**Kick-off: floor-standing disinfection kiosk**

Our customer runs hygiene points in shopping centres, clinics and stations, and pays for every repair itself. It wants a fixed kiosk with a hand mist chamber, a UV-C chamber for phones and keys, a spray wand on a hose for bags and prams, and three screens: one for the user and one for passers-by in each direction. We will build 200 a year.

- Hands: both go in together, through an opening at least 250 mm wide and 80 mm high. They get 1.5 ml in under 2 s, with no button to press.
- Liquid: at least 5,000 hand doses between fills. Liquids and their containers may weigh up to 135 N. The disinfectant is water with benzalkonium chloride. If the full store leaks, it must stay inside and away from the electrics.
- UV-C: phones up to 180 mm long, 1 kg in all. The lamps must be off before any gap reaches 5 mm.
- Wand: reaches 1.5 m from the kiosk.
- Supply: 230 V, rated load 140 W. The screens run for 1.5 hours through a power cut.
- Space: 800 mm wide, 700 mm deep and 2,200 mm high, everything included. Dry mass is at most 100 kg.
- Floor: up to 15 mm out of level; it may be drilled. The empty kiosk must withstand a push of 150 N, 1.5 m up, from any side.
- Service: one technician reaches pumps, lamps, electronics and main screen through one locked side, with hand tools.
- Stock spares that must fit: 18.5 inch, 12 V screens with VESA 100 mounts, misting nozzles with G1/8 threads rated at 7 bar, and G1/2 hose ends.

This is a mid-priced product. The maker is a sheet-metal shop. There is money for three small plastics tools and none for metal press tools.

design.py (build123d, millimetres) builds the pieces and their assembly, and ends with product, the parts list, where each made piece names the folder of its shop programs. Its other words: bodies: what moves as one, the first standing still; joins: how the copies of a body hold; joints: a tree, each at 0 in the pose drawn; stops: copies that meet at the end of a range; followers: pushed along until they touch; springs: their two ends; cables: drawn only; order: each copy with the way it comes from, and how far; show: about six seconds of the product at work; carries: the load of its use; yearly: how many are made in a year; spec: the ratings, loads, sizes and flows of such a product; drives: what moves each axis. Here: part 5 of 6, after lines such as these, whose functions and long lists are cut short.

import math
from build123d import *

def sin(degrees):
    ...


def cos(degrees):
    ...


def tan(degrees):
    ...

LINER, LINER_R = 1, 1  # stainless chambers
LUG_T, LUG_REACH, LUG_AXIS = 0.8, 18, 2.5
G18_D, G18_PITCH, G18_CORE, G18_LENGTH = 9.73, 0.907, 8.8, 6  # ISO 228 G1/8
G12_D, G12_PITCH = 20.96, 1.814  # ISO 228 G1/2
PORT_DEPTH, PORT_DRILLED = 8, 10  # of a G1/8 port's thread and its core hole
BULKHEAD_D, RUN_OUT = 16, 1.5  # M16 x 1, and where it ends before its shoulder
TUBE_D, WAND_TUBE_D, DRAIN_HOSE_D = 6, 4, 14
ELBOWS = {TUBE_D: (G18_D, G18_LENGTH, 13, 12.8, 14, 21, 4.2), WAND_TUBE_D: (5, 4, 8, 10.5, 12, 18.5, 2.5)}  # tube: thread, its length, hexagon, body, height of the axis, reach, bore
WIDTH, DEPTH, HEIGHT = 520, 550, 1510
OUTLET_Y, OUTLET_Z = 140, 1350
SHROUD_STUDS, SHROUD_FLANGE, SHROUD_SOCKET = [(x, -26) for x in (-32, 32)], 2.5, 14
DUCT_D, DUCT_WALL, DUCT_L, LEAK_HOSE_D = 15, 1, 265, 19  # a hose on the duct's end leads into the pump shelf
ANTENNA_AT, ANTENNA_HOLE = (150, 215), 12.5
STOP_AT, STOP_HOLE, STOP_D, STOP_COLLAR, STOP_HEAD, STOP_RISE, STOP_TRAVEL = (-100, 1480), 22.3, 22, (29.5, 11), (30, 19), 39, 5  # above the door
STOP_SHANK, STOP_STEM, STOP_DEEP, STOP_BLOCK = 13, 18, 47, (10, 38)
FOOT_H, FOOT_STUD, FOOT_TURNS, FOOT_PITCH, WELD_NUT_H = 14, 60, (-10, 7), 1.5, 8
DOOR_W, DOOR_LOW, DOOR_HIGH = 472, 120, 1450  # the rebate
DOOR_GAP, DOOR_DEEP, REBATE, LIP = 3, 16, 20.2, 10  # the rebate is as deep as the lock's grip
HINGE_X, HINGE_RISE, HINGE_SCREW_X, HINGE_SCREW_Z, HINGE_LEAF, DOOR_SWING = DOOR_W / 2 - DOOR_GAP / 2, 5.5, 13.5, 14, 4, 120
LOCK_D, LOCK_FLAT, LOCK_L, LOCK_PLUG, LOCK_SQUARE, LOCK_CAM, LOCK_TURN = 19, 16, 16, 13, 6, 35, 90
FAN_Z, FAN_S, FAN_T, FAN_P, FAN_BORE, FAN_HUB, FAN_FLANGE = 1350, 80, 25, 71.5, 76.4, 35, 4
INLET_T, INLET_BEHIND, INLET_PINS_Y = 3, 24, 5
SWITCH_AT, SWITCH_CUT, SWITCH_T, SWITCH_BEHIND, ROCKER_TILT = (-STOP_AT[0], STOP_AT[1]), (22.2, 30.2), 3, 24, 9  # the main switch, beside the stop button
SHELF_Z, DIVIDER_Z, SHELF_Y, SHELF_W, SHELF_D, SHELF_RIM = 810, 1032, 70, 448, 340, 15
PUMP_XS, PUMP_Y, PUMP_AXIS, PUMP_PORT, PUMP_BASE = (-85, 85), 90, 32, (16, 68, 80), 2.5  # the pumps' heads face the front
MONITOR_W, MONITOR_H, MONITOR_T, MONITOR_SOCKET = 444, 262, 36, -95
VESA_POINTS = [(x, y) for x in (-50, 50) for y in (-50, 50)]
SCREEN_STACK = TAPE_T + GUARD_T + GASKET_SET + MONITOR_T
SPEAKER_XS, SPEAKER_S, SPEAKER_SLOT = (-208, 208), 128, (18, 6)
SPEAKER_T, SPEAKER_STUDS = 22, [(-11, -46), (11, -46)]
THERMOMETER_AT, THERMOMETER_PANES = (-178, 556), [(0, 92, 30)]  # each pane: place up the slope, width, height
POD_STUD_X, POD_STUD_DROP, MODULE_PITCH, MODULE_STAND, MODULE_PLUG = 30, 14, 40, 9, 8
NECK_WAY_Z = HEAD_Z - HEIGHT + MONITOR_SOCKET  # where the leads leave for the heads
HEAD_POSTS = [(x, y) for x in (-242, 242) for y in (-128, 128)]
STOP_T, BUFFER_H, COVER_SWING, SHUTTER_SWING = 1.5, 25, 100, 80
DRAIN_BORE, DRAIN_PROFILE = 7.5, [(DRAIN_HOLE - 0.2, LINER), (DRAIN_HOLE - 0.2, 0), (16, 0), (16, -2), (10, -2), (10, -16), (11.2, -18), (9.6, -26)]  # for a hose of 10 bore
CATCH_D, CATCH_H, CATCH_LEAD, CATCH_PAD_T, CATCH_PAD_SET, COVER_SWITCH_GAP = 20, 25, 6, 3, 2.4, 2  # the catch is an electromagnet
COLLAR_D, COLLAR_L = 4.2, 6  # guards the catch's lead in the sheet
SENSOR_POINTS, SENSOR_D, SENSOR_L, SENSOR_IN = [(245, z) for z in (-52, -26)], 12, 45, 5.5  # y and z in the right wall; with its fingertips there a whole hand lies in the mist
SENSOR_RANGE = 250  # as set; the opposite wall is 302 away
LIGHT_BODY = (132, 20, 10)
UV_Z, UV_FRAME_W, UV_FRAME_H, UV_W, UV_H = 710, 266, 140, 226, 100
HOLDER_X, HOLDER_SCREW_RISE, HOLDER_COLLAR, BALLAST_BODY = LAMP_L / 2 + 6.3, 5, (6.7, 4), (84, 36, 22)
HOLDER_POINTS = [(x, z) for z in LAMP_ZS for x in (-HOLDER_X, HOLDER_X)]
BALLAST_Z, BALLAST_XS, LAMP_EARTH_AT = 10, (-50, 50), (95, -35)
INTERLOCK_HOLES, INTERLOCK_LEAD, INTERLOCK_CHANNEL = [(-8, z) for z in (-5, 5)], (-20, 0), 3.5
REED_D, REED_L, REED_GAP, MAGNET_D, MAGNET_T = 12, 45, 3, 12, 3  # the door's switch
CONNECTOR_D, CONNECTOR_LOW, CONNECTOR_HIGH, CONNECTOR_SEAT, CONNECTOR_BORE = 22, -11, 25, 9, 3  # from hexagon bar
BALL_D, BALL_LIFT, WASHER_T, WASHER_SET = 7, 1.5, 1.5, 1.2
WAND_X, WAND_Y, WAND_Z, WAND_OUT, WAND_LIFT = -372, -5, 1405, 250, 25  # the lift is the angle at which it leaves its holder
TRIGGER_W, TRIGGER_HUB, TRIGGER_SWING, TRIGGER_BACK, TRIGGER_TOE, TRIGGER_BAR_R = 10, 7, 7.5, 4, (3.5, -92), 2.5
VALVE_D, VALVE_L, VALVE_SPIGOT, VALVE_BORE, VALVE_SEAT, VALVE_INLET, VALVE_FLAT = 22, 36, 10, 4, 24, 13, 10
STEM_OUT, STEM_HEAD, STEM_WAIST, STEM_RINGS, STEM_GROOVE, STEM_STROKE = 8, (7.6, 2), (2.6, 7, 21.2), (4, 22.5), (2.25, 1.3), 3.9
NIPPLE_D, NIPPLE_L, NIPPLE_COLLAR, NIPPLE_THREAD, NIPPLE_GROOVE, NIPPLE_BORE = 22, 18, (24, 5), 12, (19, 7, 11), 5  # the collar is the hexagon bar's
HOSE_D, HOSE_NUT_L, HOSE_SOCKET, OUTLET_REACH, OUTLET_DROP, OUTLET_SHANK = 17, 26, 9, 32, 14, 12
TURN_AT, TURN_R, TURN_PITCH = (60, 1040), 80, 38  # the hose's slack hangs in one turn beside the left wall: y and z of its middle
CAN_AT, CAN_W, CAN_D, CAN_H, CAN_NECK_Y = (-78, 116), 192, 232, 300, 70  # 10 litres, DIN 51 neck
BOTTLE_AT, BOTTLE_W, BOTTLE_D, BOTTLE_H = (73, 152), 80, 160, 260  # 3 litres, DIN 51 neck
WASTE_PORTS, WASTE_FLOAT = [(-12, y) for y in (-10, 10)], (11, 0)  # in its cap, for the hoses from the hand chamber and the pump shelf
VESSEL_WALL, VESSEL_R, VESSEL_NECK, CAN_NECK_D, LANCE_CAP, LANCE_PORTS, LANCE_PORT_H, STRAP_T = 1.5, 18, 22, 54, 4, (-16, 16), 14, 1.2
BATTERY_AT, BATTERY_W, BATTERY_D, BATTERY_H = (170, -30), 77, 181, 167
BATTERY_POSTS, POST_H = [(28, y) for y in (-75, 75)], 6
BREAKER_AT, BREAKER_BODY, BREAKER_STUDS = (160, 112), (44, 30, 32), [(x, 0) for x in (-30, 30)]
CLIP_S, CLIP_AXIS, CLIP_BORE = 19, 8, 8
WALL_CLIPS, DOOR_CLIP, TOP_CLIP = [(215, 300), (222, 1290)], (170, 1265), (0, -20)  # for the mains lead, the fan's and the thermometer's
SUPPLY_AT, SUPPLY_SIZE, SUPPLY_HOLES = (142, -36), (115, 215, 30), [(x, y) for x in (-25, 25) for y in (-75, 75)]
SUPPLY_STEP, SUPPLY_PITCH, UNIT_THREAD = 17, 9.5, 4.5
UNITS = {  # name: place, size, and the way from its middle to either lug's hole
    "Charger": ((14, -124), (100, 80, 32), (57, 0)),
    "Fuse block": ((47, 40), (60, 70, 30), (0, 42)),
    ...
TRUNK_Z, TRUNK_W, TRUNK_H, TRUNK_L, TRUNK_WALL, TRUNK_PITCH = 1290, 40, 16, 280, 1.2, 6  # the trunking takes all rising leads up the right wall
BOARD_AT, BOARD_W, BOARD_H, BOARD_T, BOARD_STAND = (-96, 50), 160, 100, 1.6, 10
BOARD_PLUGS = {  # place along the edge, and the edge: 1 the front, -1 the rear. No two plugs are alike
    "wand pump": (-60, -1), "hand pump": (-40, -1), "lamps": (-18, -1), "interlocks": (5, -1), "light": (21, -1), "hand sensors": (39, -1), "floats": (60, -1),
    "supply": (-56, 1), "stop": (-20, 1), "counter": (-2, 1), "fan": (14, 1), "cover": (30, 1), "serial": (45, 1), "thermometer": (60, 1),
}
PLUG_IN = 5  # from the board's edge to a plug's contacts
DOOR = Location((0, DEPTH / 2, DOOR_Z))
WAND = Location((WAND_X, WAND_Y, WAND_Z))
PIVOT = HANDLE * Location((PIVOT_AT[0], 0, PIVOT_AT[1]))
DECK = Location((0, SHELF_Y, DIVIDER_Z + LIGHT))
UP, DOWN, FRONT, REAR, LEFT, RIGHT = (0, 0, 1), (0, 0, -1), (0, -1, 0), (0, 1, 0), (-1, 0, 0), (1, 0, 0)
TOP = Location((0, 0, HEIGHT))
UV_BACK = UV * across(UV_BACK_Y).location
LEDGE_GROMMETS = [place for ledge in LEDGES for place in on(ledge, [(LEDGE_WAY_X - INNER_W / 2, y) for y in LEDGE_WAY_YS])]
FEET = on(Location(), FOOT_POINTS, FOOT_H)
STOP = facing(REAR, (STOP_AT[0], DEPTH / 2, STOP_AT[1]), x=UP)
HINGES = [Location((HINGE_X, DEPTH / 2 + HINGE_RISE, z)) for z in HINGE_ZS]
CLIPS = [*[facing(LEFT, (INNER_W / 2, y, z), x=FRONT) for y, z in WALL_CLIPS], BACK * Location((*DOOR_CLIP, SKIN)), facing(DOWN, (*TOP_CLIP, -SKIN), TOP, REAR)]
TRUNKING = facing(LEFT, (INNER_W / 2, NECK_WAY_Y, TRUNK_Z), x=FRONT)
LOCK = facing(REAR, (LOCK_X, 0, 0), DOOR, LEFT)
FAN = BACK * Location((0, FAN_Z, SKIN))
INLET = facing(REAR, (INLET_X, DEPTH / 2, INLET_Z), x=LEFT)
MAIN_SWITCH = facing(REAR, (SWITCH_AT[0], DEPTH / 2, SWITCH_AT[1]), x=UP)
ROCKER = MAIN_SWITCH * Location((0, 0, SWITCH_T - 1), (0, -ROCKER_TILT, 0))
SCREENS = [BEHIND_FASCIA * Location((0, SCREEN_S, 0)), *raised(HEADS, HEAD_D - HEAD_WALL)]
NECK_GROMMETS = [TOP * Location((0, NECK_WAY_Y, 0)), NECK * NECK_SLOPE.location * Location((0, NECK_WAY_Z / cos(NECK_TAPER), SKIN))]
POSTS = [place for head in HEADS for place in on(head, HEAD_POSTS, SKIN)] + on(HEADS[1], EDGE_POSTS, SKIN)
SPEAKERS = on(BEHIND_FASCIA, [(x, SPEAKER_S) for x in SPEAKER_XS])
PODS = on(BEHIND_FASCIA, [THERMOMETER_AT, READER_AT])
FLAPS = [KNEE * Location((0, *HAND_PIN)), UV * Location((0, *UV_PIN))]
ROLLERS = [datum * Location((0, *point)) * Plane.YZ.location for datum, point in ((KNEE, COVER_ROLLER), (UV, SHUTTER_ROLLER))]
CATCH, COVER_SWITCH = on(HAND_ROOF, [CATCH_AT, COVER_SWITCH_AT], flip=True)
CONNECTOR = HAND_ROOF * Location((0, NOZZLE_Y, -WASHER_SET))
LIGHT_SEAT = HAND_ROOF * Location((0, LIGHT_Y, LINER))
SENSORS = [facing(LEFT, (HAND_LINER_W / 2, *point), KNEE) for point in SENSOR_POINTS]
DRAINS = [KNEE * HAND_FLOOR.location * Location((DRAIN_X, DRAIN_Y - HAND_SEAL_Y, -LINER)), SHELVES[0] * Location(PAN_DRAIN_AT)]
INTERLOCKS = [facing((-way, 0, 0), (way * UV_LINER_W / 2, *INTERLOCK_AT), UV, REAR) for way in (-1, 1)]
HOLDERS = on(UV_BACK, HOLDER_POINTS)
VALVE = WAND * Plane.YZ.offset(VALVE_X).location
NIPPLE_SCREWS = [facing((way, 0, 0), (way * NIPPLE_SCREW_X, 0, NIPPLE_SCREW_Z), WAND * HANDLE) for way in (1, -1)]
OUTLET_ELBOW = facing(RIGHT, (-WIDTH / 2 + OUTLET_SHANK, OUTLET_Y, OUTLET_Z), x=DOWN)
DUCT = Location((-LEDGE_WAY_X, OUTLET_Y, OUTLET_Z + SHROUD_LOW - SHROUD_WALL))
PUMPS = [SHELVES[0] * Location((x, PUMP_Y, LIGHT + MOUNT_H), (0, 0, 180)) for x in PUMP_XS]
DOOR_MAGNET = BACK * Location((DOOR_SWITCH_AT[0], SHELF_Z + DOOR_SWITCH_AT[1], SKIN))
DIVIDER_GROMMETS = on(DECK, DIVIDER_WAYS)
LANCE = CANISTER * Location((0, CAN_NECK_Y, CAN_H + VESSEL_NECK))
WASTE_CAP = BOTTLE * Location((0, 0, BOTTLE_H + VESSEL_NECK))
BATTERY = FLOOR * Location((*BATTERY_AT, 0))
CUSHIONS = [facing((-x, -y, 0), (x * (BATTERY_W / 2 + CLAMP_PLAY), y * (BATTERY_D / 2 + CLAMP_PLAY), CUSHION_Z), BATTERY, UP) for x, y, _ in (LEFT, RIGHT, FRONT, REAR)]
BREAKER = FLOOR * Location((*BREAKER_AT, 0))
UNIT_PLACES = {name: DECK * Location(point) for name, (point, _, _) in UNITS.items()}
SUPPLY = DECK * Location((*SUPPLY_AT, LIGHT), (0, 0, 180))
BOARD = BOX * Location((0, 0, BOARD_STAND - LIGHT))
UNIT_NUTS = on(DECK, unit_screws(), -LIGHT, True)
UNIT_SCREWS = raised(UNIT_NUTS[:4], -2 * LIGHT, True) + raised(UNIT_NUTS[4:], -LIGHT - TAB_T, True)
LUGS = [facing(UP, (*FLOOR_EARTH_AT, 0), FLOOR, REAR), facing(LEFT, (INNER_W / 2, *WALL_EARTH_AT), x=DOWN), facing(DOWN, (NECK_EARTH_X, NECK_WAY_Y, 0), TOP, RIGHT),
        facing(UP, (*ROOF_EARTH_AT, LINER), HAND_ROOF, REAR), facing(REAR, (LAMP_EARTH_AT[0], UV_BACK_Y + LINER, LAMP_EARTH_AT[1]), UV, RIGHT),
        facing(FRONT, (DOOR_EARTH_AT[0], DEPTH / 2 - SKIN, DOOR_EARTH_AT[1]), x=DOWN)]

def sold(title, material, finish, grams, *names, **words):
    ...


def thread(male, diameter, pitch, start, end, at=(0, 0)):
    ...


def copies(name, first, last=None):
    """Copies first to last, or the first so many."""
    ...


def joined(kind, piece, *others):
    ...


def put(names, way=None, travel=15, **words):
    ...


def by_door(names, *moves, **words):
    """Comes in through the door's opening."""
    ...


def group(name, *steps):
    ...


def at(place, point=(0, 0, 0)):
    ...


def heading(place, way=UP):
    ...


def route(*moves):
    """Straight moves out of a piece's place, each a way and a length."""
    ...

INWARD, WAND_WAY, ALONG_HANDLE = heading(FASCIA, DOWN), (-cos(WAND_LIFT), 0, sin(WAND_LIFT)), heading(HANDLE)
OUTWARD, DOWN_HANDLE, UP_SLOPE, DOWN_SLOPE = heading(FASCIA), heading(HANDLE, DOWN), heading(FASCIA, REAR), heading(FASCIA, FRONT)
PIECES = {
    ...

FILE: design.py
    **sold("open-frame LCD monitor 18.5 inch, 12 V 15 W, HDMI, VESA 100", "steel and glass", "#0b0b0c plastic", 2400, "Screen", threads=[thread(False, 4, 0.7, 0, 9, point) for point in VESA_POINTS]),
    **sold("box speaker 4 ohm 3 W", "ABS", "black plastic", 40, "Speaker"),
    **sold("infrared thermometer module, 5 V, I2C", "FR4", "black plastic", 6, "Thermometer"),
    **sold("QR code scan module, 5 V 1 W, USB", "FR4", "black plastic", 10, "QR reader"),
    **sold("LED chamber light 12 V 3 W, IP67", "aluminium", "aluminium", 55, "Chamber light"),
    **sold(f"infrared sensor M12 x 1 with adjustable background suppression, range set to {SENSOR_RANGE}, 10-30 V, NPN, IP67", "stainless steel 316", "stainless steel", 25, "Hand sensor",
           threads=[thread(True, SENSOR_D, 1, 0, SENSOR_IN - SENSOR_L)]),
    **sold("coded magnetic safety switch M12 x 1, reed contacts, normally open, 24 V 0.25 A, IP67", "stainless steel 316", "stainless steel", 22, "Reed switch", threads=[thread(True, REED_D, 1, 0, -REED_L)]),
    **sold("coded magnet 12 x 3 for the safety switch", "neodymium in a stainless steel case", "stainless steel", 2.5, "Door magnet"),
    **sold("inductive proximity switch M12 x 1, range 4, 10-30 V, NPN normally open, IP67", "stainless steel 316", "stainless steel", 22, "Cover switch", threads=[thread(True, SENSOR_D, 1, 0, -SENSOR_L)]),
    **sold("inductive proximity switch 28 x 16 x 13 in a metal case, range 3, 10-30 V 0.2 A, PNP normally open, IP67", "zinc die-cast", "nickel", 20, "Shutter switch",
           threads=[thread(False, 3, 0.5, 0, 7, point) for point in INTERLOCK_HOLES]),
    **sold("holding electromagnet 20 x 25, 12 V 2 W, continuous duty, 45 N, potted, IP67", "nickel-plated steel", "nickel", 45, "Cover catch", threads=[thread(False, 4, 0.7, 0, 8)]),
    **sold("fused quartz pane 270 x 196 x 3, clear to UV-C, edges seamed", "quartz glass", "clear", 350, "Quartz pane"),
    **sold("UV-C lamp G6T5, 6 W, 254 nm", "quartz glass", "clear", 22, "UV lamp"),
    **sold("lamp holder G5 with sprung contact clips", "PBT", "white plastic", 8, "Lamp holder", threads=[thread(False, 3, 0.5, 0, 7, (0, HOLDER_SCREW_RISE))]),
    **sold("electronic ballast 12 V for two 6 W UV-C lamps", "aluminium", "aluminium", 90, "Lamp ballast"),
    **sold("LTE and GPS puck antenna, M12 stud", "ABS", "white plastic", 45, "Antenna", threads=[thread(True, 12, 1, 0, -12)]),
    **sold("sealed lead-acid battery 12 V 18 Ah", "lead in an ABS case", "dark grey plastic", 5500, "Battery"),
    **sold("thermal circuit breaker 15 A 32 V DC with on-off switch, surface mount, covered terminals", "PBT", "black plastic", 60, "Battery breaker"),
    **sold("enclosed switch-mode power supply, 230 V to 12 V 200 W, at least 85% efficient from half load, with terminal cover", "aluminium", "aluminium", 660, "Power supply", threads=[thread(False, 4, 0.7, 0, UNIT_THREAD, point) for point in SUPPLY_HOLES]),
    **{name: {"bought": title, "material": material, "finish": finish, "grams": grams}
       for name, title, material, finish, grams in (
           ("Charger", "DC UPS module 12 V 20 A with 2 A lead-acid charger, battery fuse, deep-discharge cut-off and USB port for status and for pausing the charge", "aluminium", "aluminium", 260),
           ("Fuse block", "blade fuse block, 6 ways, 12 V 30 A, with negative bus and cover", "PA6", "black plastic", 110),
           ("Media player", "media player 12 V 12 W, three HDMI outputs, USB, serial port and 2 x 3 W amplifier", "aluminium", "black paint", 380),
           ("Modem", "LTE modem with GPS, USB, 5 V 3 W", "aluminium", "dark grey paint", 80),
           ("Use counter", "LCD pulse counter, 12 V, resettable", "ABS", "black plastic", 30),
           ("Earth bar", "earth bar with 6 screw terminals", "brass", "brass", 60))},

    **sold(PUMP_NAME := "diaphragm pump with DC motor, 12 V 25 W, 7 bar, 1.2 l/min, with pressure switch and bypass", "steel motor, PP head, EPDM diaphragm", "black", 470, "Pump"),
    **sold(PUMP_NAME, "steel and copper", "steel", 150, "Pump rotor"),
    **sold("push-in elbow G1/8, 6 mm tube, swivelling, 10 bar", "PBT and nickel-plated brass", "black plastic", 13, "Connector elbow", "Outlet elbow", threads=[thread(True, G18_D, G18_PITCH, 0, -G18_LENGTH)]),
    **sold("push-in elbow M5, 4 mm tube, swivelling, 10 bar", "PBT and nickel-plated brass", "black plastic", 5, "Valve elbow", threads=[thread(True, 5, 0.8, 0, -4)]),
    **sold("push-in fitting G1/8, 4 mm tube, straight, 10 bar", "nickel-plated brass", "nickel", 11, "Nipple fitting", threads=[thread(True, G18_D, G18_PITCH, 0, -G18_LENGTH)]),
    **sold("misting nozzle G1/8 with sealing ring, full cone of 110 degrees, 55 ml/min at 7 bar", "stainless steel 316", "stainless steel", 9, "Hand nozzle", threads=[thread(True, G18_D, G18_PITCH, 0, -G18_LENGTH)]),
    **sold("misting nozzle G1/8 with sealing ring, 150 ml/min at 7 bar", "stainless steel 316", "stainless steel", 9, "Wand nozzle", threads=[thread(True, G18_D, G18_PITCH, 0, -G18_LENGTH)]),
    **sold("conical hose nut G1/2 with EPDM washer, crimped on the 10 bar hose", "nickel-plated brass", "chrome", 30, "Hose nut", threads=[thread(False, G12_D, G12_PITCH, 0, -HOSE_SOCKET)]),
    **sold("wall outlet elbow G1/2 with G1/8 inlet", "chrome-plated brass", "chrome", 150, "Wall outlet", threads=[
        thread(True, G12_D, G12_PITCH, 0, -OUTLET_SHANK), thread(False, G18_D, G18_PITCH, -OUTLET_SHANK, PORT_DEPTH - OUTLET_SHANK),
        {"male": True, "d": G12_D, "pitch": G12_PITCH, "from": [0, -OUTLET_DROP, OUTLET_REACH], "to": [0, -OUTLET_DROP - NIPPLE_THREAD, OUTLET_REACH]}]),
    **sold("canister 10 litres, DIN 51 neck", "HDPE", "white plastic", 450, "Canister", threads=[thread(True, CAN_NECK_D, 5, CAN_H + 4, CAN_H + VESSEL_NECK, (0, CAN_NECK_Y))]),
    **sold("twin suction lance with vented DIN 51 cap, strainer and float switch", "PP", "blue plastic", 90, "Suction lance", threads=[thread(False, CAN_NECK_D, 5, 0, -16)]),
    **sold("bottle 3 litres, DIN 51 neck", "HDPE", "white plastic", 160, "Waste bottle", threads=[thread(True, CAN_NECK_D, 5, BOTTLE_H + 4, BOTTLE_H + VESSEL_NECK)]),
    **sold("vented DIN 51 cap with two hose sockets and float switch, normally closed", "PP", "blue plastic", 40, "Waste cap", threads=[thread(False, CAN_NECK_D, 5, 0, -16)]),
    **sold("lashing strap 25 mm with cam buckle", "webbing", "black fabric", 45, "Canister strap", flexible=True),
}
PIECES["Nozzle connector"]["threads"] = [thread(True, BULKHEAD_D, 1, RUN_OUT, CONNECTOR_HIGH), thread(False, G18_D, G18_PITCH, CONNECTOR_HIGH, CONNECTOR_HIGH - PORT_DEPTH),
                                         thread(False, G18_D, G18_PITCH, CONNECTOR_LOW, CONNECTOR_LOW + PORT_DEPTH)]
PIECES["Valve body"]["threads"] = [thread(True, BULKHEAD_D, 1, VALVE_L + RUN_OUT, VALVE_L + VALVE_SPIGOT), thread(False, G18_D, G18_PITCH, VALVE_L + VALVE_SPIGOT, VALVE_L + VALVE_SPIGOT - PORT_DEPTH)]
PIECES["Hose nipple"]["threads"] = [thread(True, G12_D, G12_PITCH, -NIPPLE_COLLAR[1] - 3, -NIPPLE_COLLAR[1] - NIPPLE_THREAD), thread(False, G18_D, G18_PITCH, NIPPLE_L, NIPPLE_L - PORT_DEPTH)]

FLAP_OUT = route((DOWN, 35), (FRONT, 330))
NUTS_OF_LEDGE = {1: (1, 2), 2: (5, 7), 3: (3, 4), 4: (8, 10)}
POSTS_OF_HEAD = {1: (1, len(HEAD_POSTS)), 2: (len(HEAD_POSTS) + 1, len(POSTS))}
JOINS = [
    *joined("weld", "Front panel-1", "Floor-1", "Fascia-1", "Left side-1", "Right side-1", "Rear header-1", *copies("Top rail", 2)),
    *joined("weld", "Left side-1", "Floor-1", "Rear sill-1", "Rear header-1", "Niche-1", "Hose hook-1", *copies("Niche cheek", 2), *copies("Ledge", 2)),
    *joined("weld", "Niche-1", *copies("Niche cheek", 2)),
    *joined("weld", "Right side-1", "Floor-1", "Rear sill-1", "Rear header-1", *copies("Ledge", 3, 4)),

    *joined("weld", "Rear sill-1", "Floor-1", "Inlet hood-1"),
    *joined("weld", "Plinth-1", *copies("Foot weld nut", 4)),
    *[join for rail in copies("Top rail", 2) for join in joined("weld", rail, "Left side-1", "Right side-1")],
    *joined("weld", "Door-1", "Door stiffener-1", *copies("Hinge doubler", 3)),
    *joined("weld", "Neck back-1", "Neck front-1", "Neck foot-1", "Head arm-1"),
    *joined("weld", "Neck foot-1", "Neck front-1"),
    *joined("weld", "Hand chamber-1", "Hand chamber back-1", "Hand chamber roof-1", "Drain stub-1"),
    *joined("weld", "Hand chamber back-1", "Hand chamber roof-1"),
    *joined("weld", "Spill tray-1", "Canister stay-1", *copies("Tray end", 2)),
    *joined("weld", "Pump shelf-1", "Drain stub-2", *copies("Shelf dam", 2)),
    *joined("weld", "UV chamber-1", "UV chamber roof-1"),
    *joined("press", "Front panel-1", *copies("Chamber stud", 8)),
    *joined("press", "Fascia-1", *copies("Fascia stud", 12)),
    *joined("press", "Floor-1", "Earth stud-1", *copies("Floor stud", 6)),
    *joined("press", "Head back-1", *copies("Head stud", 4)),
    *joined("press", "Head back-2", *copies("Head stud", 5, 8)),
    *joined("press", "Lamp plate-1", "Earth stud-5"),
    *[join for k, nuts in NUTS_OF_LEDGE.items() for join in joined("press", f"Ledge-{k}", *copies("Ledge nut", *nuts))],
    *[join for k in range(4) for join in joined("snap", f"Ledge-{k + 1}", *copies("Ledge grommet", 2 * k + 1, 2 * k + 2))],
    *joined("press", "Right side-1", "Earth stud-2", *copies("Jamb nut", 6)),
    *joined("press", "Left side-1", *copies("Shroud stud", 2)),
    *joined("press", "Rear sill-1", *copies("Inlet nut", 2), *copies("Flange nut", 2)),
    *joined("press", "Plinth-1", *copies("Plinth nut", 4)),
    *joined("press", "Door-1", "Earth stud-6"),
    *[join for k in range(3) for join in joined("press", f"Hinge doubler-{k + 1}", *copies("Door nut", 2 * k + 1, 2 * k + 2))],
    *joined("press", "Neck foot-1", "Earth stud-3", *copies("Neck nut", 4)),
    *joined("press", "Neck front-1", *copies("Neck nut", 5, 8)),
    *joined("press", "Head arm-1", *copies("Neck nut", 9, 12)),
    *joined("press", "Hand chamber roof-1", "Earth stud-4", *copies("Light stud", 2), *copies("Hanger nut", 2)),
    *joined("press", "Cover hinge-1", *copies("Cover nut", 3), *copies("Flap bush", 2)),
    *joined("press", "UV shutter-1", *copies("Flap bush", 3, 4)),
    *joined("press", "Hand frame-1", "Cover pin-1", *copies("Frame insert", 4)),  # all inserts are melted in
    *joined("press", "UV frame-1", "Shutter pin-1", *copies("Frame insert", 5, 8)),
    *joined("press", "UV chamber-1", *copies("Lamp plate nut", 4)),
    *joined("press", "Wand barrel-1", "Trigger pin-1"),
    *joined("press", "Wand handle-1", *copies("Nipple insert", 2)),
    *joined("press", "Wand holder-1", *copies("Holder nut", 4)),
    *joined("press", "Pump shelf-1", *copies("Mount nut", 8)),
    *joined("press", "Divider-1", *copies("Board standoff", 4), *copies("Box nut", 2), *copies("Unit nut", len(UNIT_NUTS))),
    *joined("snap", "Front panel-1", "Neck grommet-1"),
    *joined("snap", "Neck back-1", "Neck grommet-2"),
    *[[f"Head grommet-{k}", f"Head back-{k}", "snap"] for k in (1, 2)],
    *joined("snap", "Divider-1", *copies("Loom grommet", 4)),
    *joined("snap", "Rear header-1", "Main switch-1"),
    *joined("snap", "Wand barrel-1", "Wand cap-1"),
    *joined("snap", "UV lamp-1", *copies("Lamp holder", 2)),
    *joined("snap", "UV lamp-2", *copies("Lamp holder", 3, 4)),
    *joined("glue", "Door seal-1", "Left side-1", "Right side-1", "Rear sill-1", "Rear header-1"),
    *joined("glue", "Head shell-1", "Guard tape-2", *copies("Head post", *POSTS_OF_HEAD[1])),
    *joined("glue", "Head shell-2", "Guard tape-3", *copies("Head post", *POSTS_OF_HEAD[2])),
    *joined("glue", "Fascia-1", "Guard tape-1"),
    *[join for k in (1, 2, 3) for join in joined("glue", f"Screen guard-{k}", f"Guard tape-{k}", f"Screen gasket-{k}")],
    *joined("glue", "Right side-1", "Trunking-1", *copies("Cable clip", 2)),
    *joined("glue", "Front panel-1", "Cable clip-4"),
    *joined("glue", "Door-1", "Cable clip-3", "Door magnet-1"),
    *joined("glue", "Outlet shroud-1", "Tube duct-1"),
    *joined("glue", "Battery clamp-1", "Battery pad-1", *copies("Battery cushion", 4)),
    *joined("glue", "Hand chamber-1", "Chamber seal-1"),
    *joined("glue", "Hand frame-1", "Cover stop-1"),
    *joined("glue", "UV frame-1", "Shutter seal-1"),
    *joined("glue", "UV chamber roof-1", "Light stop-1"),
    *joined("glue", "Pane bed-1", "UV rack-1", "Quartz pane-1"),
    *joined("rests", "UV chamber-1", "UV rack-1"),
    *joined("rests", "Spill tray-1", "Canister-1", "Waste bottle-1"),
    *joined("tie", "Canister stay-1", "Canister strap-1"),  # drawn tight by its buckle
]

BODIES = {
    "cabinet": ["Floor-1"],
    "hand cover": ["Cover hinge-1", "Hand cover-1", *copies("Cover nut", 3), *copies("Cover screw", 3), *copies("Flap bush", 2), "Cover axle-1", *copies("Axle clip", 2)],
    "cover roller": ["Cover roller-1"],
    "UV shutter": ["UV shutter-1", *copies("Flap bush", 3, 4), "Shutter axle-1", *copies("Axle clip", 3, 4)],
    "shutter roller": ["Shutter roller-1"],
    "door": ["Door-1", "Door stiffener-1", "Lock barrel-1", "Lock nut-1", "Fan frame-1", "Earth stud-6", "Earth lug-6", "Earth nut-6", "Cable clip-3", "Door magnet-1",
             *copies("Hinge doubler", 3), *copies("Door nut", 6), *copies("Hinge door leaf", 3), *copies("Door screw", 6), *copies("Fan screw", 4), *copies("Fan nut", 4)],
    "lock": ["Lock plug-1", "Lock cam-1", "Cam screw-1"],
    "fan": ["Fan rotor-1"],
    "rocker": ["Main switch rocker-1"],
    "stop button": ["Stop button head-1"],
    "wand": ["Wand barrel-1", "Wand cap-1", "Wand handle-1", "Trigger pin-1", "Valve body-1", "Stem spring-1", "Wand nozzle-1", "Wand keeper-1", "Valve nut-1", "Valve elbow-1", "Hose nipple-1", "Nipple fitting-1",
             *copies("Nipple insert", 2), *copies("Nipple screw", 2), "Hose nut-1"],
    "trigger": ["Trigger-1"],
    "valve stem": ["Valve stem-1", *copies("Stem ring", 2)],
    "ball": ["Anti-drip ball-1"],
    "wand pump rotor": ["Pump rotor-1"],
    "hand pump rotor": ["Pump rotor-2"],
    **{f"foot {k}": [f"Levelling foot-{k}"] for k in (1, 2, 3, 4)},
}

JOINTS = [
    {"name": "hand cover", "type": "hinge", "on": "cabinet", "moves": "hand cover", "at": at(FLAPS[0]), "axis": RIGHT, "range": [0, COVER_SWING], "holds_by": "hand"},
    {"name": "UV shutter", "type": "hinge", "on": "cabinet", "moves": "UV shutter", "at": at(FLAPS[1]), "axis": RIGHT, "range": [0, SHUTTER_SWING], "holds_by": "hand"},
    *[{"name": name, "type": "hinge", "on": flap, "moves": name, "at": at(place), "axis": RIGHT} for name, flap, place in zip(("cover roller", "shutter roller"), ("hand cover", "UV shutter"), ROLLERS)],
    {"name": "door", "type": "hinge", "on": "cabinet", "moves": "door", "at": at(HINGES[1]), "axis": DOWN, "range": [0, DOOR_SWING], "after": {"lock": LOCK_TURN}, "holds_by": "hand"},
    {"name": "lock", "type": "hinge", "on": "door", "moves": "lock", "at": at(LOCK), "axis": REAR, "range": [0, LOCK_TURN], "holds_by": ["Lock barrel-1", "Lock plug-1"]},
    {"name": "fan", "type": "hinge", "on": "door", "moves": "fan", "at": at(FAN), "axis": FRONT},
    {"name": "main switch", "type": "hinge", "on": "cabinet", "moves": "rocker", "at": at(ROCKER), "axis": RIGHT, "range": [0, 2 * ROCKER_TILT], "holds_by": ["Main switch-1", "Main switch rocker-1"]},
    {"name": "stop button", "type": "slide", "on": "cabinet", "moves": "stop button", "at": at(STOP), "axis": FRONT, "range": [0, STOP_TRAVEL], "holds_by": ["Stop button-1", "Stop button head-1"]},
    {"name": "wand", "type": "slide", "on": "cabinet", "moves": "wand", "at": at(WAND), "axis": WAND_WAY, "range": [0, WAND_OUT], "loose": True},  # once lifted off, it goes wherever its hose reaches
    {"name": "trigger", "type": "hinge", "on": "wand", "moves": "trigger", "at": at(WAND * PIVOT), "axis": REAR, "range": [0, TRIGGER_SWING], "holds_by": "hand"},
    {"name": "valve", "type": "slide", "on": "wand", "moves": "valve stem", "at": at(VALVE), "axis": RIGHT, "range": [0, STEM_STROKE]},
    {"name": "anti-drip", "type": "slide", "on": "cabinet", "moves": "ball", "at": at(CONNECTOR), "axis": DOWN, "range": [0, BALL_LIFT], "holds_by": "load"},
    *[{"name": name, "type": "hinge", "on": "cabinet", "moves": f"{name} rotor", "at": at(place, (0, 0, PUMP_AXIS)), "axis": REAR} for name, place in zip(("wand pump", "hand pump"), PUMPS)],
    # Screwing a foot out lifts the cabinet; it can be screwed right out. Its lock nut is slackened first and has no joint of its own
    *[{"name": f"foot {k}", "type": "screw", "on": "cabinet", "moves": f"foot {k}", "at": at(place), "axis": UP, "pitch": FOOT_PITCH, "range": [360 * turns for turns in FOOT_TURNS]}
      for k, place in enumerate(FEET, 1)],
]

ORDER = [
    group("plinth", put("Plinth-1"), put(copies("Plinth nut", 4), DOWN, 40), put(copies("Foot weld nut", 4), DOWN, 40), put(copies("Levelling foot", 4), DOWN, 80)),
    group("fascia", put("Fascia-1"), put(copies("Fascia stud", 12), OUTWARD)),
    group("front", put("Front panel-1"), put(copies("Chamber stud", 8), FRONT), put("@fascia", INWARD), put(copies("Top rail", 2), DOWN, 30)),
    *[group(f"ledge {k}", put(f"Ledge-{k}"), put(copies("Ledge nut", *nuts), DOWN)) for k, nuts in NUTS_OF_LEDGE.items()],
    group("niche", put("Niche-1"), put("Niche cheek-1", REAR), put("Niche cheek-2", FRONT)),
    group("left wall", put("Left side-1"), put(copies("Shroud stud", 2), LEFT), put("Hose hook-1", LEFT), put("@niche", RIGHT, 70), put(["@ledge 1"], RIGHT), put(["@ledge 2"], RIGHT)),
    group("right wall", put("Right side-1"), put(copies("Jamb nut", 6), FRONT), put("Earth stud-2", RIGHT), put(["@ledge 3"], LEFT), put(["@ledge 4"], LEFT)),
    group("sill", put("Rear sill-1"), put([*copies("Inlet nut", 2), *copies("Flange nut", 2)], FRONT), put("Inlet hood-1", FRONT, 25)),
    group("shell", put("Floor-1"), put(["Earth stud-1", *copies("Floor stud", 6)], DOWN), put("@front", FRONT, 560), put("@left wall", LEFT, 70), put("@right wall", RIGHT, 70), put("@sill", REAR, 30), put("Rear header-1", REAR, 30)),
    put("@plinth"),
    put("@shell", UP, 50),
    by_door(copies("Plinth screw", 4), (UP, 120)),
    by_door(copies("Foot lock nut", 4), (UP, 110)),
    put(copies("Ledge grommet", 8), UP),
    put("Neck grommet-1", UP),
    by_door(copies("Cable clip", 2), (LEFT, 70)),
    by_door("Cable clip-4", (DOWN, 90)),
    by_door("Trunking-1", (LEFT, 70)),
    put("Antenna-1", UP, 20),
    put("Antenna nut-1", DOWN),
    put(["Main switch-1", "Main switch rocker-1"], REAR, 30),
    put("Mains inlet-1", REAR, 30),
    put(copies("Inlet screw", 2), REAR),
    put(["Stop button-1", "Stop button head-1"], REAR, 20),
    by_door("Stop button nut-1", (FRONT, 30), (DOWN, 90)),
    by_door("Stop button contacts-1", (FRONT, 15), (DOWN, 90)),

    group("neck foot", put("Neck foot-1"), put(copies("Neck nut", 4), UP), put("Earth stud-3", UP)),
    group("head arm", put("Head arm-1"), put(copies("Neck nut", 9, 12), FRONT, 150)),
    group("neck", put("Neck front-1"), put(copies("Neck nut", 5, 8), REAR, 120), put("@neck foot", DOWN), put("Neck back-1", REAR, 170), put("@head arm", REAR, 50),
          put("Neck grommet-2", path=route((heading(NECK_GROMMETS[1]), 35), (DOWN, 260)))),
    put("@neck", UP, 20),
    by_door(copies("Neck screw", 4), (DOWN, 90)),
    *[step for k, way, back in ((1, FRONT, REAR), (2, REAR, FRONT)) for step in (
        group(f"head back {k}", put(f"Head back-{k}"), put(copies("Head stud", 4 * k - 3, 4 * k), back), put(f"Head grommet-{k}", way)),
        group(f"head screen {k}", put(f"Screen-{k + 1}"), put(f"Head bracket-{k}", back, 30), put(copies("Screen screw", 4 * k + 1, 4 * k + 4), back)),
        group(f"head shell {k}", put(f"Head shell-{k}"), put(copies("Head post", *POSTS_OF_HEAD[k]), back, 60), put(f"Guard tape-{k + 1}", back, 60),
              put(f"Screen guard-{k + 1}", back, 60), put(f"Screen gasket-{k + 1}", back, 60)),
        put(f"@head back {k}", way), put(copies("Head screw", 4 * k - 3, 4 * k), way), put(f"@head screen {k}", way), put(copies("Bracket nut", 4 * k - 3, 4 * k), way, 55),
        put(f"@head shell {k}", way, 65), put(copies("Shell screw", *POSTS_OF_HEAD[k]), back))],

    group("main guard", put("Screen guard-1"), put("Guard tape-1", OUTWARD), put("Screen gasket-1", INWARD)),
    by_door("@main guard", (INWARD, 15), (RIGHT, 8), (REAR, 230), (LEFT, 8)),  # past the niche

    group("holder", put("Wand holder-1"), put(copies("Holder nut", 4), LEFT)),
    put(copies("Pot magnet", 2), LEFT, 70),
    put(copies("Magnet nut", 2), RIGHT),
    put("@holder", LEFT, 80),
    put(copies("Holder screw", 4), RIGHT),
    put("Wall outlet-1", LEFT, 20),
    put("Outlet nut-1", RIGHT),
    by_door("Outlet elbow-1", (RIGHT, 40)),
    by_door("Shroud gasket-1", (RIGHT, 70)),
    by_door("Tube duct-1", (UP, 30), (RIGHT, 70)),
    by_door("Outlet shroud-1", (RIGHT, 70), aside={"Tube duct-1": [0, 0, -SHROUD_SOCKET - 2]}),  # the duct is then pushed up into its socket
    put(copies("Shroud nut", 2), RIGHT, 45),

    group("UV liner", put("UV chamber-1"), put(copies("Lamp plate nut", 4), FRONT), put("UV chamber roof-1", UP), put(copies("Flap buffer", 3, 4), path=FLAP_OUT), put(copies("Buffer nut", 3, 4), UP),
          put("Light stop-1", path=FLAP_OUT)),
    group("shutter", put("UV shutter-1"), put("Flap bush-3", LEFT), put("Flap bush-4", RIGHT),
          put("Shutter roller-1", DOWN), put("Shutter axle-1", RIGHT, 250), put(copies("Axle clip", 3, 4), DOWN)),
    group("UV front", put("UV frame-1"), put(copies("Frame insert", 5, 8), REAR, 30), put("Shutter seal-1", REAR), put("@shutter", REAR, 30), put("Shutter pin-1", RIGHT, 270)),
    put("@UV front", FRONT, 45),
    put(copies("Frame screw", 5, 8), REAR),
    put("@UV liner", REAR, 560),
    put(copies("Chamber nut", 5, 8), REAR),
    by_door(copies("Shutter switch", 2), (DOWN, 20)),  # through the chamber's open back, and up in front of the flags
    put(copies("Switch screw", 2), LEFT),
    put(copies("Switch screw", 3, 4), RIGHT),
    group("rack", put("UV rack-1"), put("Pane bed-1", UP), put("Quartz pane-1", UP)),
    put("@rack", REAR, 560),

    group("nozzle", put("Nozzle connector-1"), put("Connector washer-1", UP, 20), put("Anti-drip ball-1", DOWN, 25), put("Ball spring-1", DOWN, 20), put("Hand nozzle-1", DOWN)),
    *[group(f"sensor {k}", put(f"Hand sensor-{k}"), put(f"Sensor washer-{k}", RIGHT, 45)) for k in (1, 2)],
    group("cover switch", put("Cover switch-1"), put("Sensor nut-4", UP, 30), put("Sensor washer-3", UP, 25)),
    group("catch", put("Cover catch-1"), put("Catch pad-1", UP)),
    group("hand roof", put("Hand chamber roof-1"), put(copies("Hanger nut", 2), DOWN), put(["Earth stud-4", *copies("Light stud", 2)], DOWN)),
    group("hand liner", put("Hand chamber-1"), put("Hand chamber back-1", REAR), put("Drain stub-1", heading(DRAINS[0], DOWN)), put("@hand roof", UP), put("@nozzle", path=FLAP_OUT), put("Connector nut-1", UP, 30),
          put("Connector elbow-1", UP), put("@catch", path=FLAP_OUT), put("Catch screw-1", UP), put("@cover switch", path=FLAP_OUT), put("Sensor nut-3", UP, 25),
          put(copies("Flap buffer", 2), path=FLAP_OUT), put(copies("Buffer nut", 2), UP), put("Light gasket-1", UP), put("Chamber light-1", UP), put(copies("Light nut", 2), UP),
          *[put(f"@sensor {k}", path=route((LEFT, 45), (FRONT, 240))) for k in (1, 2)], put(copies("Sensor nut", 2), RIGHT, 45), put("Chamber seal-1", FRONT, 50)),
    group("cover", put("Cover hinge-1"), put(copies("Cover nut", 3), INWARD), put("Flap bush-1", LEFT), put("Flap bush-2", RIGHT), put("Hand cover-1", path=route((UP_SLOPE, 4.5), (OUTWARD, 30))),
          put(copies("Cover screw", 3), OUTWARD), put("Cover roller-1", DOWN), put("Cover axle-1", RIGHT, 310), put(copies("Axle clip", 2), DOWN)),
    group("hand front", put("Hand frame-1"), put(copies("Frame insert", 4), REAR, 55), put("Cover stop-1", REAR, 60), put("@cover", REAR, 60),
          put([*copies("Cover spacer", 2), "Cover spring-1"], path=route((DOWN_SLOPE, 8), (REAR, 45))), put("Cover pin-1", RIGHT, 340)),
    put("@hand front", FRONT, 60),
    put(copies("Frame screw", 4), REAR),
    put("@hand liner", REAR, 560),
    put(copies("Chamber nut", 2), REAR, 560),
    by_door(copies("Chamber nut", 3, 4), (REAR, 60), (DOWN, 60)),

    by_door("Battery-1", (UP, 100)),
    group("battery clamp", put("Battery clamp-1"), put("Battery pad-1", DOWN, 185),
          *[put(f"Battery cushion-{k}", path=route((heading(place), 5), (DOWN, 185))) for k, place in enumerate(CUSHIONS, 1)]),
    by_door("@battery clamp", (UP, 190)),
    by_door("Battery breaker-1", (UP, 110)),
    group("tray", put("Spill tray-1"), put("Tray end-1", FRONT), put("Tray end-2", REAR), put("Canister stay-1", UP, 100)),
    by_door("@tray", (UP, 100)),
    by_door(copies("Floor nut", 6), (UP, 240)),
    group("pump shelf", put("Pump shelf-1"), put(copies("Mount nut", 8), DOWN), put(copies("Shelf dam", 2), UP, 30), put("Drain stub-2", DOWN), put(copies("Pump mount", 8), UP, 40),
          put(["Pump-1", "Pump rotor-1"], UP), put(["Pump-2", "Pump rotor-2"], UP), put(copies("Pump screw", 8), UP, 60),
          put("Reed switch-1", REAR, 50), put("Reed nut-1", REAR, 35), put("Reed nut-2", FRONT, 25)),
    by_door("@pump shelf", (UP, 5)),
    by_door(copies("Shelf screw", 4), (UP, 40)),

    group("supply", put("Power supply-1"), put("Supply carrier-1", DOWN), put(copies("Supply screw", 4), DOWN)),
    group("divider", put("Divider-1"), put([*copies("Board standoff", 4), *copies("Box nut", 2), *copies("Unit nut", len(UNIT_NUTS))], DOWN), put(copies("Loom grommet", 4), UP),
          put("Control board-1", UP), put(copies("Board screw", 4), UP), put("Control box-1", UP, 40), put(copies("Box screw", 2), UP, 45),
          put("@supply", UP, 40), put([f"{name}-1" for name in UNITS], UP, 40), put(copies("Unit screw", len(UNIT_SCREWS)), UP, 45)),
    by_door("@divider", (UP, 8)),
    by_door(copies("Shelf screw", 5, 12), (UP, 55)),
    *[by_door(f"Earth {name}-{k}", (heading(place), away)) for k, (place, away) in enumerate(zip(LUGS, (110, 45, 85, 12)), 1) for name in ("lug", "nut")],

    # What is changed in service goes in last, by the way that it comes out of the finished kiosk
    group("main screen", put("Screen-1"), put("Screen bridge-1", INWARD, 50), put(copies("Screen screw", 4), INWARD)),
    group("thermometer", put("Thermometer pod-1"), put("Thermometer-1", INWARD), put(copies("Module screw", 2), INWARD)),
    group("reader", put("Reader pod-1"), put("QR reader-1", INWARD), put(copies("Module screw", 3, 4), INWARD)),
    *[by_door(name, (INWARD, 30), (UP_SLOPE, 180), (REAR, 60), (way, 50)) for name, way in (("Speaker-1", RIGHT), ("Speaker-2", LEFT))],
    *[by_door(name, (INWARD, 15), (way, 50), (DOWN, 60)) for name, way in (("@thermometer", RIGHT), ("@reader", LEFT))],
    put(copies("Fascia nut", 5, 12), INWARD),
    by_door("@main screen", (INWARD, 15), (RIGHT, 14), (UP_SLOPE, 100), (REAR, 300), (LEFT, 14)),  # over the electronics, and past the niche and the shroud
    by_door(copies("Fascia nut", 2), (INWARD, 80), (UP, 30), (UP_SLOPE, 90)),
    put(copies("Fascia nut", 3, 4), INWARD),
    group("lamp", put("Lamp plate-1"), put("Earth stud-5", FRONT), put(copies("Lamp holder", 4), FRONT), put(copies("Lamp holder screw", 4), REAR), put(copies("UV lamp", 2), FRONT, 30),
          put("Lamp guard-1", DOWN, 70), put("Lamp ballast-1", REAR), put(copies("Ballast screw", 2), FRONT), put(copies("Ballast nut", 2), REAR)),
    by_door("@lamp", (REAR, 55), (RIGHT, 45)),  # past the drain hoses
    put([*copies("Lamp plate screw", 4), "Earth lug-5"], REAR),
    put("Earth nut-5", REAR),

    group("canister", put("Canister-1"), put("Suction lance-1", UP, 320)),
    by_door("@canister", (UP, 100)),
    put("Canister strap-1", in_place="tied"),
    group("waste", put("Waste bottle-1"), put("Waste cap-1", UP, 90)),
    by_door("@waste", (UP, 100)),

    put("Door seal-1", REAR, 25),
    *[group(f"doubler {k}", put(f"Hinge doubler-{k}"), put(copies("Door nut", 2 * k - 1, 2 * k), FRONT)) for k in (1, 2, 3)],
    group("door", put("Door-1"), put("Earth stud-6", REAR), put("Door stiffener-1", FRONT, 20), *[put(f"@doubler {k}", FRONT, 20) for k in (1, 2, 3)], put(["Earth lug-6", "Cable clip-3", "Door magnet-1"], FRONT), put("Earth nut-6", FRONT),
          put(["Fan frame-1", "Fan rotor-1"], FRONT, 20), put(copies("Fan nut", 2), LEFT), put(copies("Fan nut", 3, 4), RIGHT), put(copies("Fan screw", 4), REAR),
          put(["Lock barrel-1", "Lock plug-1"], REAR, 30), put("Lock nut-1", FRONT, 25), put("Lock cam-1", FRONT), put("Cam screw-1", FRONT)),
    put("@door", turn={"at": at(DOOR, (LIP - DOOR_W / 2, -REBATE, 0)), "axis": UP, "angle": 4}, path=route((RIGHT, 11), (REAR, 50))),
    *[put([f"Hinge frame leaf-{k}", f"Hinge door leaf-{k}"], REAR) for k in (1, 2, 3)],
    put([*copies("Hinge screw", 6), *copies("Door screw", 6)], REAR),
    put("Fixing flange-1", REAR),
    put(copies("Flange screw", 2), REAR),

    group("stem", put("Valve stem-1"), put(copies("Stem ring", 2), LEFT, 35)),
    group("valve", put("Valve body-1"), put("@stem", RIGHT, 60), put("Stem spring-1", RIGHT, 25), put("Wand nozzle-1", RIGHT), put("Valve elbow-1", UP)),
    group("nipple", put("Hose nipple-1"), put("Nipple fitting-1", ALONG_HANDLE)),
    group("handle", put("Wand handle-1"), *[put(f"Nipple insert-{k}", heading(place)) for k, place in enumerate(NIPPLE_SCREWS, 1)], put("@nipple", DOWN_HANDLE, 40),
          *[put(f"Nipple screw-{k}", heading(place)) for k, place in enumerate(NIPPLE_SCREWS, 1)], put("Trigger-1", ALONG_HANDLE, 100)),
    group("wand", put("Wand barrel-1"), put("@valve", LEFT, 150), put("Wand keeper-1", RIGHT, 25), put("Valve nut-1", RIGHT, 25), put("@handle", DOWN_HANDLE, 65), put("Trigger pin-1", FRONT, 50), put("Wand cap-1", LEFT, 20), put("Hose nut-1", DOWN_HANDLE)),
    put("Hose nut-2", DOWN),
    put("@wand", WAND_WAY, WAND_OUT),
]


def run(diameter, *corners, body="cabinet"):
    """Points along straight runs from corner to corner, with a bend of 3.5 diameters' radius at each."""
    points = [Vector(corner) for corner in corners]
    ways = [(b - a).normalized() for a, b in zip(points, points[1:])]
    through = [(points[0], ways[0])]
    for corner, before, after in zip(points[1:], ways, ways[1:]):
        cut = 3.5 * diameter * tan(before.get_angle(after) / 2)
        through += [(corner - before * cut, before), (corner + after * cut, after)]
    return [[body, [round(value, 2) for value in point], [round(value, 4) for value in way]] for point, way in through + [(points[-1], ways[-1])]]


def lead(diameter, finish, *corners, body="cabinet"):
    return {"d": diameter, "finish": finish, "through": run(diameter, *corners, body=body)}


def off(place, point, length, way=UP):
    """A lead's end on a piece, and the first corner, straight out from there."""
    return [at(place, point), at(place, Vector(point) + Vector(way) * length)]


def socket(name, x, y, length):
    return off(UNIT_PLACES[name], (x, y, UNITS[name][1][2]), length)


def terminal(number, length):
    return off(SUPPLY, ((number - 5) * SUPPLY_PITCH, (SUPPLY_STEP - SUPPLY_SIZE[1]) / 2, 13), length)


def plug(name, length=24, along=0):
    x, edge = BOARD_PLUGS[name]
    return off(BOARD, (x + along, edge * (BOARD_H / 2 - PLUG_IN), BOARD_T + 3.5), PLUG_IN + length, (0, edge, 0))


def lug_end(number, length=14):
    return off(LUGS[number - 1], (LUG_REACH, 0, LUG_AXIS), length, RIGHT)


def through(grommet, before, after, aside=(0, 0)):
    """Two corners on a grommet's axis, at these heights over its sheet."""
    return [at(grommet, (*aside, before)), at(grommet, (*aside, after))]


def down_from(name, way, aside, depth, along=0):
    """From a plug of the board through a grommet of the divider."""
    start, corner = plug(name, 11, along)
    return [start, corner, *through(DIVIDER_GROMMETS[way], corner[2] - at(DECK)[2], -depth, aside)]


def up_from(name, length, height):
    """From a plug on the board's front edge, out of the box and up to this height over the divider."""
    start, corner = plug(name, length)
    return [start, corner, (*corner[:2], at(DECK)[2] + height)]


def trunked(start, column, row, top):
    """On from start, level to the right wall, and up the trunking to the height top."""
    x, y, _ = at(TRUNKING, ((2.5 - column) * TRUNK_PITCH, 0, TRUNK_H / 2 + (row - 0.5) * TRUNK_PITCH))
    return [*start, (x, y, start[-1][2]), (x, y, top)]


def to_head(start, column, row, number, aside):
    """Up the trunking and the neck to a head's screen."""
    below = 42 + row * TRUNK_PITCH
    return [*trunked(start, column, row, HEIGHT - below), *through(NECK_GROMMETS[0], -below, NECK_WAY_Z, aside), screen_end(number, aside[0] * (3 - 2 * number), 1)[0]]


def clipped(number, before, after):
    """Two corners on a clip's axis."""
    return [at(CLIPS[number], (0, along, CLIP_AXIS)) for along in (-before, after)]


def screen_end(number, x, length):
    return off(SCREENS[number], (x, MONITOR_SOCKET, -SCREEN_STACK), length, DOWN)


TUBE_RISER, BATTERY_RISER, MAINS_RISER = LEDGE_GROMMETS[0], LEDGE_GROMMETS[4], LEDGE_GROMMETS[5]
RISE = DIVIDER_Z - SHELF_Z
MAINS, POWER, SIGNAL, EARTH, TUBE = "grey rubber", "black rubber", "dark grey plastic", "#7aa62c plastic", "#d9e6ee plastic"
INLET_TUBE, OUTLET_TUBE = ((way * PUMP_PORT[0], *PUMP_PORT[1:]) for way in (1, -1))
HOSE_TURN = [(-WIDTH / 2 - OUTLET_REACH - TURN_PITCH * (1 - angle / 360), TURN_AT[0] + TURN_R * cos(angle), TURN_AT[1] + TURN_R * sin(angle)) for angle in range(0, 361, 45)]
HOSE_LOOP = [(-397, -15, 1050), (-350, -25, 650), (-317, -28, 345), (-322, -15, 215), (-341, 35, 168), (-345, 100, 205), (-343, 127, 330), (-339, 134, 620), (-334, 139, 840), (-331, 140, 960),
             *HOSE_TURN, (-292, 140, 1120), (-292, 140, 1210)]
LEAK_WAY = [*through(DUCT, -DUCT_L, -DUCT_L - 42), at(DUCT, (65, 0, -DUCT_L - 80))]

# Rails. 230 V: inlet and 3.15 A fuse to the power supply, 1.2 A; the plug isolates it. The inlet's earth has a lead to the floor's stud and one to the earth bar.
# 12 V: power supply (17 A) to the charger (20 A), which floats the 18 Ah battery through the 15 A breaker beside it, and feeds the fuse block through the main switch (30 A).
# The main switch therefore cuts every load, on mains or on battery, and the battery stays on charge. The charger tells the player of a power cut over USB, and the player pauses its charging while a pump runs.
# The fuse block feeds three screens (1.3 A each), the media player (1 A) and the control board (15 A fuse, 4.3 A with one pump and all else on, 10 A while the wand pump starts).
# Stop: the button's two contacts carry the coil of the board's load relay, which cuts both pumps and the lamps, on mains or on battery. After its release the player must start the kiosk again.
# Pumps (2.1 A each, 8 A at the start): each has a 4 A blade fuse, a MOSFET and a shunt. The hand pump starts softly, and the wand pump rests while it runs. The wand pump runs on its pressure switch,
# and the controller, which sees its current, cuts it off when it stalls, runs without pressure or runs for over 60 s. Either float stops both pumps, and leaks run to the waste bottle's.
# After a change of canister the hand pump runs until its current shows pressure.
# Hand cover: pushed right up, it is seen by its switch and held by the catch (0.17 A), and only then can the hand sensors start the mist.
# The catch lets go when the sensors have seen no hand for 10 s, or when the power goes, and the spring shuts the cover.
# Lamps (1.3 A, 2 A fuse): two relays lie in series in the ballast's plus. Each is fed through the door's switch and one of the shutter's two switches;
# the controller reads both coils and both contacts, and switches the minus only when they agree.
# A 2 A fuse guards the rest: light (0.25 A), fan (0.18 A), catch, use counter, the relays' coils, sensors and switches (12 V), and the 5 V rail with thermometer and floats.
# The board talks to the player over a serial lead. The player drives the screens and speakers, and feeds the QR reader and the modem over USB (5 V).
CABLES = [
    # Mains and earth; the leads dip to the floor before they reach the inlet
    lead(7, MAINS, *off(INLET, (0, 0, -INLET_BEHIND), 15, DOWN), (185, 185, 48), (250, 185, 48), *clipped(0, 130, 100), *through(MAINS_RISER, -70, RISE + 60, (-2.5, 0)), *terminal(1, 45)[::-1]),
    lead(3, EARTH, *off(INLET, (8, INLET_PINS_Y, -INLET_BEHIND), 12, DOWN), *lug_end(1, 20)[::-1]),
    lead(3, EARTH, *off(INLET, (-8, INLET_PINS_Y, -INLET_BEHIND), 12, DOWN), (190, 197, 48), (240, 197, 48), (240, 220, 170), *through(MAINS_RISER, -70, RISE + 35, (0.5, 5.2)), (215, 226, 1067), *socket("Earth bar", 28, 0, 20)[::-1]),
    lead(3, EARTH, *terminal(3, 25), *socket("Earth bar", -14, 0, 25)[::-1]),
    lead(3, EARTH, *trunked(socket("Earth bar", -28, 0, 68), 4, 1, 1452), (102, 105, 1452), (102, 105, 1480), *lug_end(3)[::-1]),
    lead(3, EARTH, *socket("Earth bar", 14, 0, 27), (225, 190, 1074), *through(MAINS_RISER, RISE + 42, RISE - 43, (4, -2)), *lug_end(4, 45)[::-1]),
    lead(3, EARTH, *socket("Earth bar", 0, 0, 34), (225, 240, 1081), *through(MAINS_RISER, RISE + 49, -50, (4, 2)), *lug_end(5, 110)[::-1]),
    {"d": 3, "finish": EARTH, "through": run(3, *lug_end(2), (235, 235, 1100)) + run(3, (180, 262, 1100), *lug_end(6)[::-1], body="door")},

    # 12 V
    lead(5, POWER, *terminal(8, 36), *socket("Charger", 42, 30, 18)[::-1]),
    lead(5, POWER, *socket("Charger", 28, 30, 18), *socket("Fuse block", -5, -28, 20)[::-1]),
    *[lead(5, "red plastic", *trunked(start, column, 0, 1474), (x, y, 1474), *off(MAIN_SWITCH, (0, way * 5, -SWITCH_BEHIND), 45, DOWN)[::-1])
      for way, start, column, (x, y) in ((-1, socket("Charger", 42, 10, 25), 3, (95, 160)), (1, socket("Fuse block", 22, -15, 27), 4, (105, 168)))],
    lead(4, "red plastic", *off(BATTERY, (*BATTERY_POSTS[1], BATTERY_H + POST_H), 30), *off(BREAKER, (12, 0, BREAKER_BODY[2]), 171)[::-1]),
    *[lead(4, finish, *start, *through(BATTERY_RISER, -400, RISE + 51, (0, way * 3)), *socket("Charger", 42, -20 + way * 8, 18)[::-1]) for way, finish, start in (
        (-1, POWER, off(BATTERY, (*BATTERY_POSTS[0], BATTERY_H + POST_H), 50)), (1, "red plastic", off(BREAKER, (-12, 0, BREAKER_BODY[2]), 130)))],
    lead(6, POWER, *socket("Fuse block", -22, -12, 27), *up_from("supply", 32, 57)[::-1]),
    lead(4, POWER, *socket("Fuse block", -22, 4, 16), (-60, 60, 1079), *socket("Media player", 55, 38, 18)[::-1]),
    lead(5, POWER, *socket("Fuse block", -22, -28, 20), (10, -95, 1083), *screen_end(0, 10, 30)[::-1]),
    lead(5, POWER, *to_head(socket("Fuse block", 22, 5, 39), 1, 0, 1, (6, -5))),
    lead(5, POWER, *to_head(socket("Fuse block", 22, 22, 39), 2, 0, 2, (6, 5))),

    # Video, sound and data
    lead(5, SIGNAL, *socket("Media player", 55, -28, 22), (-10, -95, 1083), *screen_end(0, -10, 30)[::-1]),
    lead(5, SIGNAL, *to_head(socket("Media player", 35, 20, 47), 1, 1, 1, (-6, -5))),
    lead(5, SIGNAL, *to_head(socket("Media player", 35, 38, 47), 2, 1, 2, (-6, 5))),
    *[lead(2.5, SIGNAL, *socket("Media player", x, -38, 12), (UNITS["Media player"][0][0] + x, -112, 1073), (UNITS["Media player"][0][0] + x, -112, 1040), (speaker_x, -112, 1040), *off(speaker, (0, 0, -SPEAKER_T), 25, DOWN)[::-1])
      for x, speaker_x, speaker in zip((-10, 10), SPEAKER_XS, SPEAKERS)],
    lead(4, SIGNAL, *trunked(socket("Media player", 35, 0, 35), 0, 0, 1448), *off(PODS[1], (0, 0, -MODULE_STAND - MODULE_PLUG), 30, DOWN)[::-1]),
    lead(4, SIGNAL, *socket("Media player", 55, 15, 16), *socket("Modem", -25, 0, 22)[::-1]),
    lead(4, SIGNAL, *socket("Media player", 55, -10, 20), *socket("Charger", -40, 8, 16)[::-1]),
    lead(3, POWER, *trunked([*socket("Modem", -8, 10, 40), (190, 115, 1095)], 5, 0, 1464), *off(TOP, (*ANTENNA_AT, -12), 34, DOWN)[::-1]),
    lead(4, SIGNAL, *socket("Media player", -19, 38, 16), *up_from("serial", 24, 44)[::-1]),
    lead(4, SIGNAL, *trunked(up_from("thermometer", 24, 80), 0, 1, 1456), (150, TOP_CLIP[1], 1465), *clipped(3, 60, 60)[::-1], (THERMOMETER_AT[0], TOP_CLIP[1], 1470),
         *off(PODS[0], (0, 0, -MODULE_STAND - MODULE_PLUG), 35, DOWN)[::-1]),

    # From the control board
    *[lead(4.5, POWER, *down_from(name, 2, (x, 3), 50 + 2 * x), *off(pump, (0, 104, PUMP_AXIS + 18), 100)[::-1]) for name, x, pump in zip(("wand pump", "hand pump"), (6, 0), PUMPS)],
    lead(4, POWER, *down_from("lamps", 2, (-6, 0), 40), *[(-20, 33.5, z) for z in (993, UV_Z + BALLAST_Z)], at(UV_BACK, (-20, BALLAST_Z, -LINER - BALLAST_BODY[2]))),
    *[lead(3, "white plastic", *off(UV_BACK, (math.copysign(36, x), BALLAST_Z + math.copysign(10, z), -LINER - BALLAST_BODY[2]), 14, DOWN), *off(holder, (0, -HOLDER_SCREW_RISE, -HOLDER_COLLAR[1]), 31, DOWN)[::-1])
      for (x, z), holder in zip(HOLDER_POINTS, HOLDERS)],
    *[lead(3, SIGNAL, *down_from("interlocks", 1, (way * 4, 0), 32, -way * 4), (way * 175, 35, 1001), (way * 175, -130, 900), *off(switch, (*INTERLOCK_LEAD, INTERLOCK_CHANNEL), 39 + INTERLOCK_CHANNEL, DOWN)[::-1])
      for way, switch in zip((-1, 1), INTERLOCKS)],
    lead(3.5, SIGNAL, *down_from("interlocks", 1, (0, 4), 50), (-140, 175, 870), *off(DOOR_MAGNET, (0, 0, MAGNET_T + REED_GAP + REED_L), 30)[::-1]),

    lead(4, SIGNAL, *trunked([*up_from("stop", 24, 72), (60, 165, 1105)], 5, 1, 1450), *off(STOP, (0, 0, -STOP_DEEP), 60, DOWN)[::-1]),
    lead(3.5, POWER, *down_from("light", 1, (-8, -2), 20), *off(LIGHT_SEAT, (-50, 0, WASHER_SET + LIGHT_BODY[2]), 15.5)[::-1]),
    lead(3, POWER, *down_from("cover", 3, (4, 0), 27, -4), *off(CATCH, (0, CATCH_LEAD, CATCH_PAD_SET - COLLAR_L), 17, DOWN)[::-1]),
    lead(3, SIGNAL, *down_from("cover", 3, (-3, 0), 16, 3), (-60, -150, 1017), *off(COVER_SWITCH, (0, 0, CATCH_PAD_SET + CATCH_H - COVER_SWITCH_GAP - SENSOR_L), 12, DOWN)[::-1]),
    *[lead(4, SIGNAL, *down_from("hand sensors", 0, (4 - way * 2.5, way * 4), 75 - way * 4, way * 4), (-60, 222 + way * 3, 958 + way * 4), (215, 190, 958 + way * 4), (215, 60, at(place)[2]),
           *off(place, (0, 0, WASHER_SET + SENSOR_IN - SENSOR_L), 22, DOWN)[::-1]) for way, place in zip((-1, 1), SENSORS)],
    lead(3.5, SIGNAL, *down_from("floats", 0, (-7, -3), 130, 2), *through(TUBE_RISER, 60, -230, (2, -5)), (-232, 20, 470), (-228, 205, 410), (CAN_AT[0], 215, 410), *off(LANCE, (0, 0, LANCE_CAP), 46)[::-1]),
    lead(3.5, SIGNAL, *down_from("floats", 0, (-4, 3), 140, -2), *through(TUBE_RISER, 50, -240, (-2, -5)), (100, 20, 520), *off(WASTE_CAP, (*WASTE_FLOAT, LANCE_CAP), 80)[::-1]),
    lead(3, SIGNAL, *up_from("counter", 22, 44), *socket("Use counter", 0, 0, 22)[::-1]),
    {"d": 3, "finish": POWER, "through": run(3, *up_from("fan", 22, 64), (40, 175, 1097), (250, 180, 1110), (250, 180, 1330), *clipped(1, 70, 40)[::-1], (225, 230, 1210))
     + run(3, (190, 255, 1210), *clipped(2, 45, 25), *off(FAN, (0, -FAN_S / 2, CLIP_AXIS), 20, FRONT)[::-1], body="door")},

    # Liquid: suction, delivery, leak hose round the wand's tube, drains, the wand's hose and the tube in its handle
    # The suction tubes and the drains loop forward, so that canister and bottle come out with their caps on
    *[lead(TUBE_D, TUBE, *off(LANCE, (x, 0, LANCE_CAP + LANCE_PORT_H), 52 + way * 5), (-215, 186, 430 + way * 5), (-215 + way * 5, 20, 490 + way * 5), *through(TUBE_RISER, -200, 80 - way * 10, (-way * 3.2, 1)),
           turn, *off(pump, INLET_TUBE, 30)[::-1]) for way, x, turn, pump in zip((-1, 1), LANCE_PORTS, ((-190, 92, 936), (40, 185, 936)), PUMPS)],
    lead(TUBE_D, TUBE, *off(PUMPS[1], OUTLET_TUBE, 117), *off(CONNECTOR, (ELBOWS[TUBE_D][5], 0, CONNECTOR_HIGH + ELBOWS[TUBE_D][4]), 80, RIGHT)[::-1]),
    lead(TUBE_D, TUBE, *off(PUMPS[0], OUTLET_TUBE, 40), (-100, OUTLET_Y, 946), at(DUCT, (91, 0, -DUCT_L - 95)), LEAK_WAY[1], at(DUCT, (0, 0, 14)),
         *off(OUTLET_ELBOW, (ELBOWS[TUBE_D][5], 0, ELBOWS[TUBE_D][4]), 12, RIGHT)[::-1]),
    lead(LEAK_HOSE_D, TUBE, *LEAK_WAY),
    *[lead(DRAIN_HOSE_D, TUBE, *off(drain, (0, 0, DRAIN_PROFILE[-1][1]), drop, DOWN), turn, *off(WASTE_CAP, (*port, LANCE_CAP), rise)[::-1])
      for drain, drop, turn, port, rise in zip(DRAINS, (250, 220), ((61, -40, 470), (61, 0, 505)), WASTE_PORTS, (80, 105))],
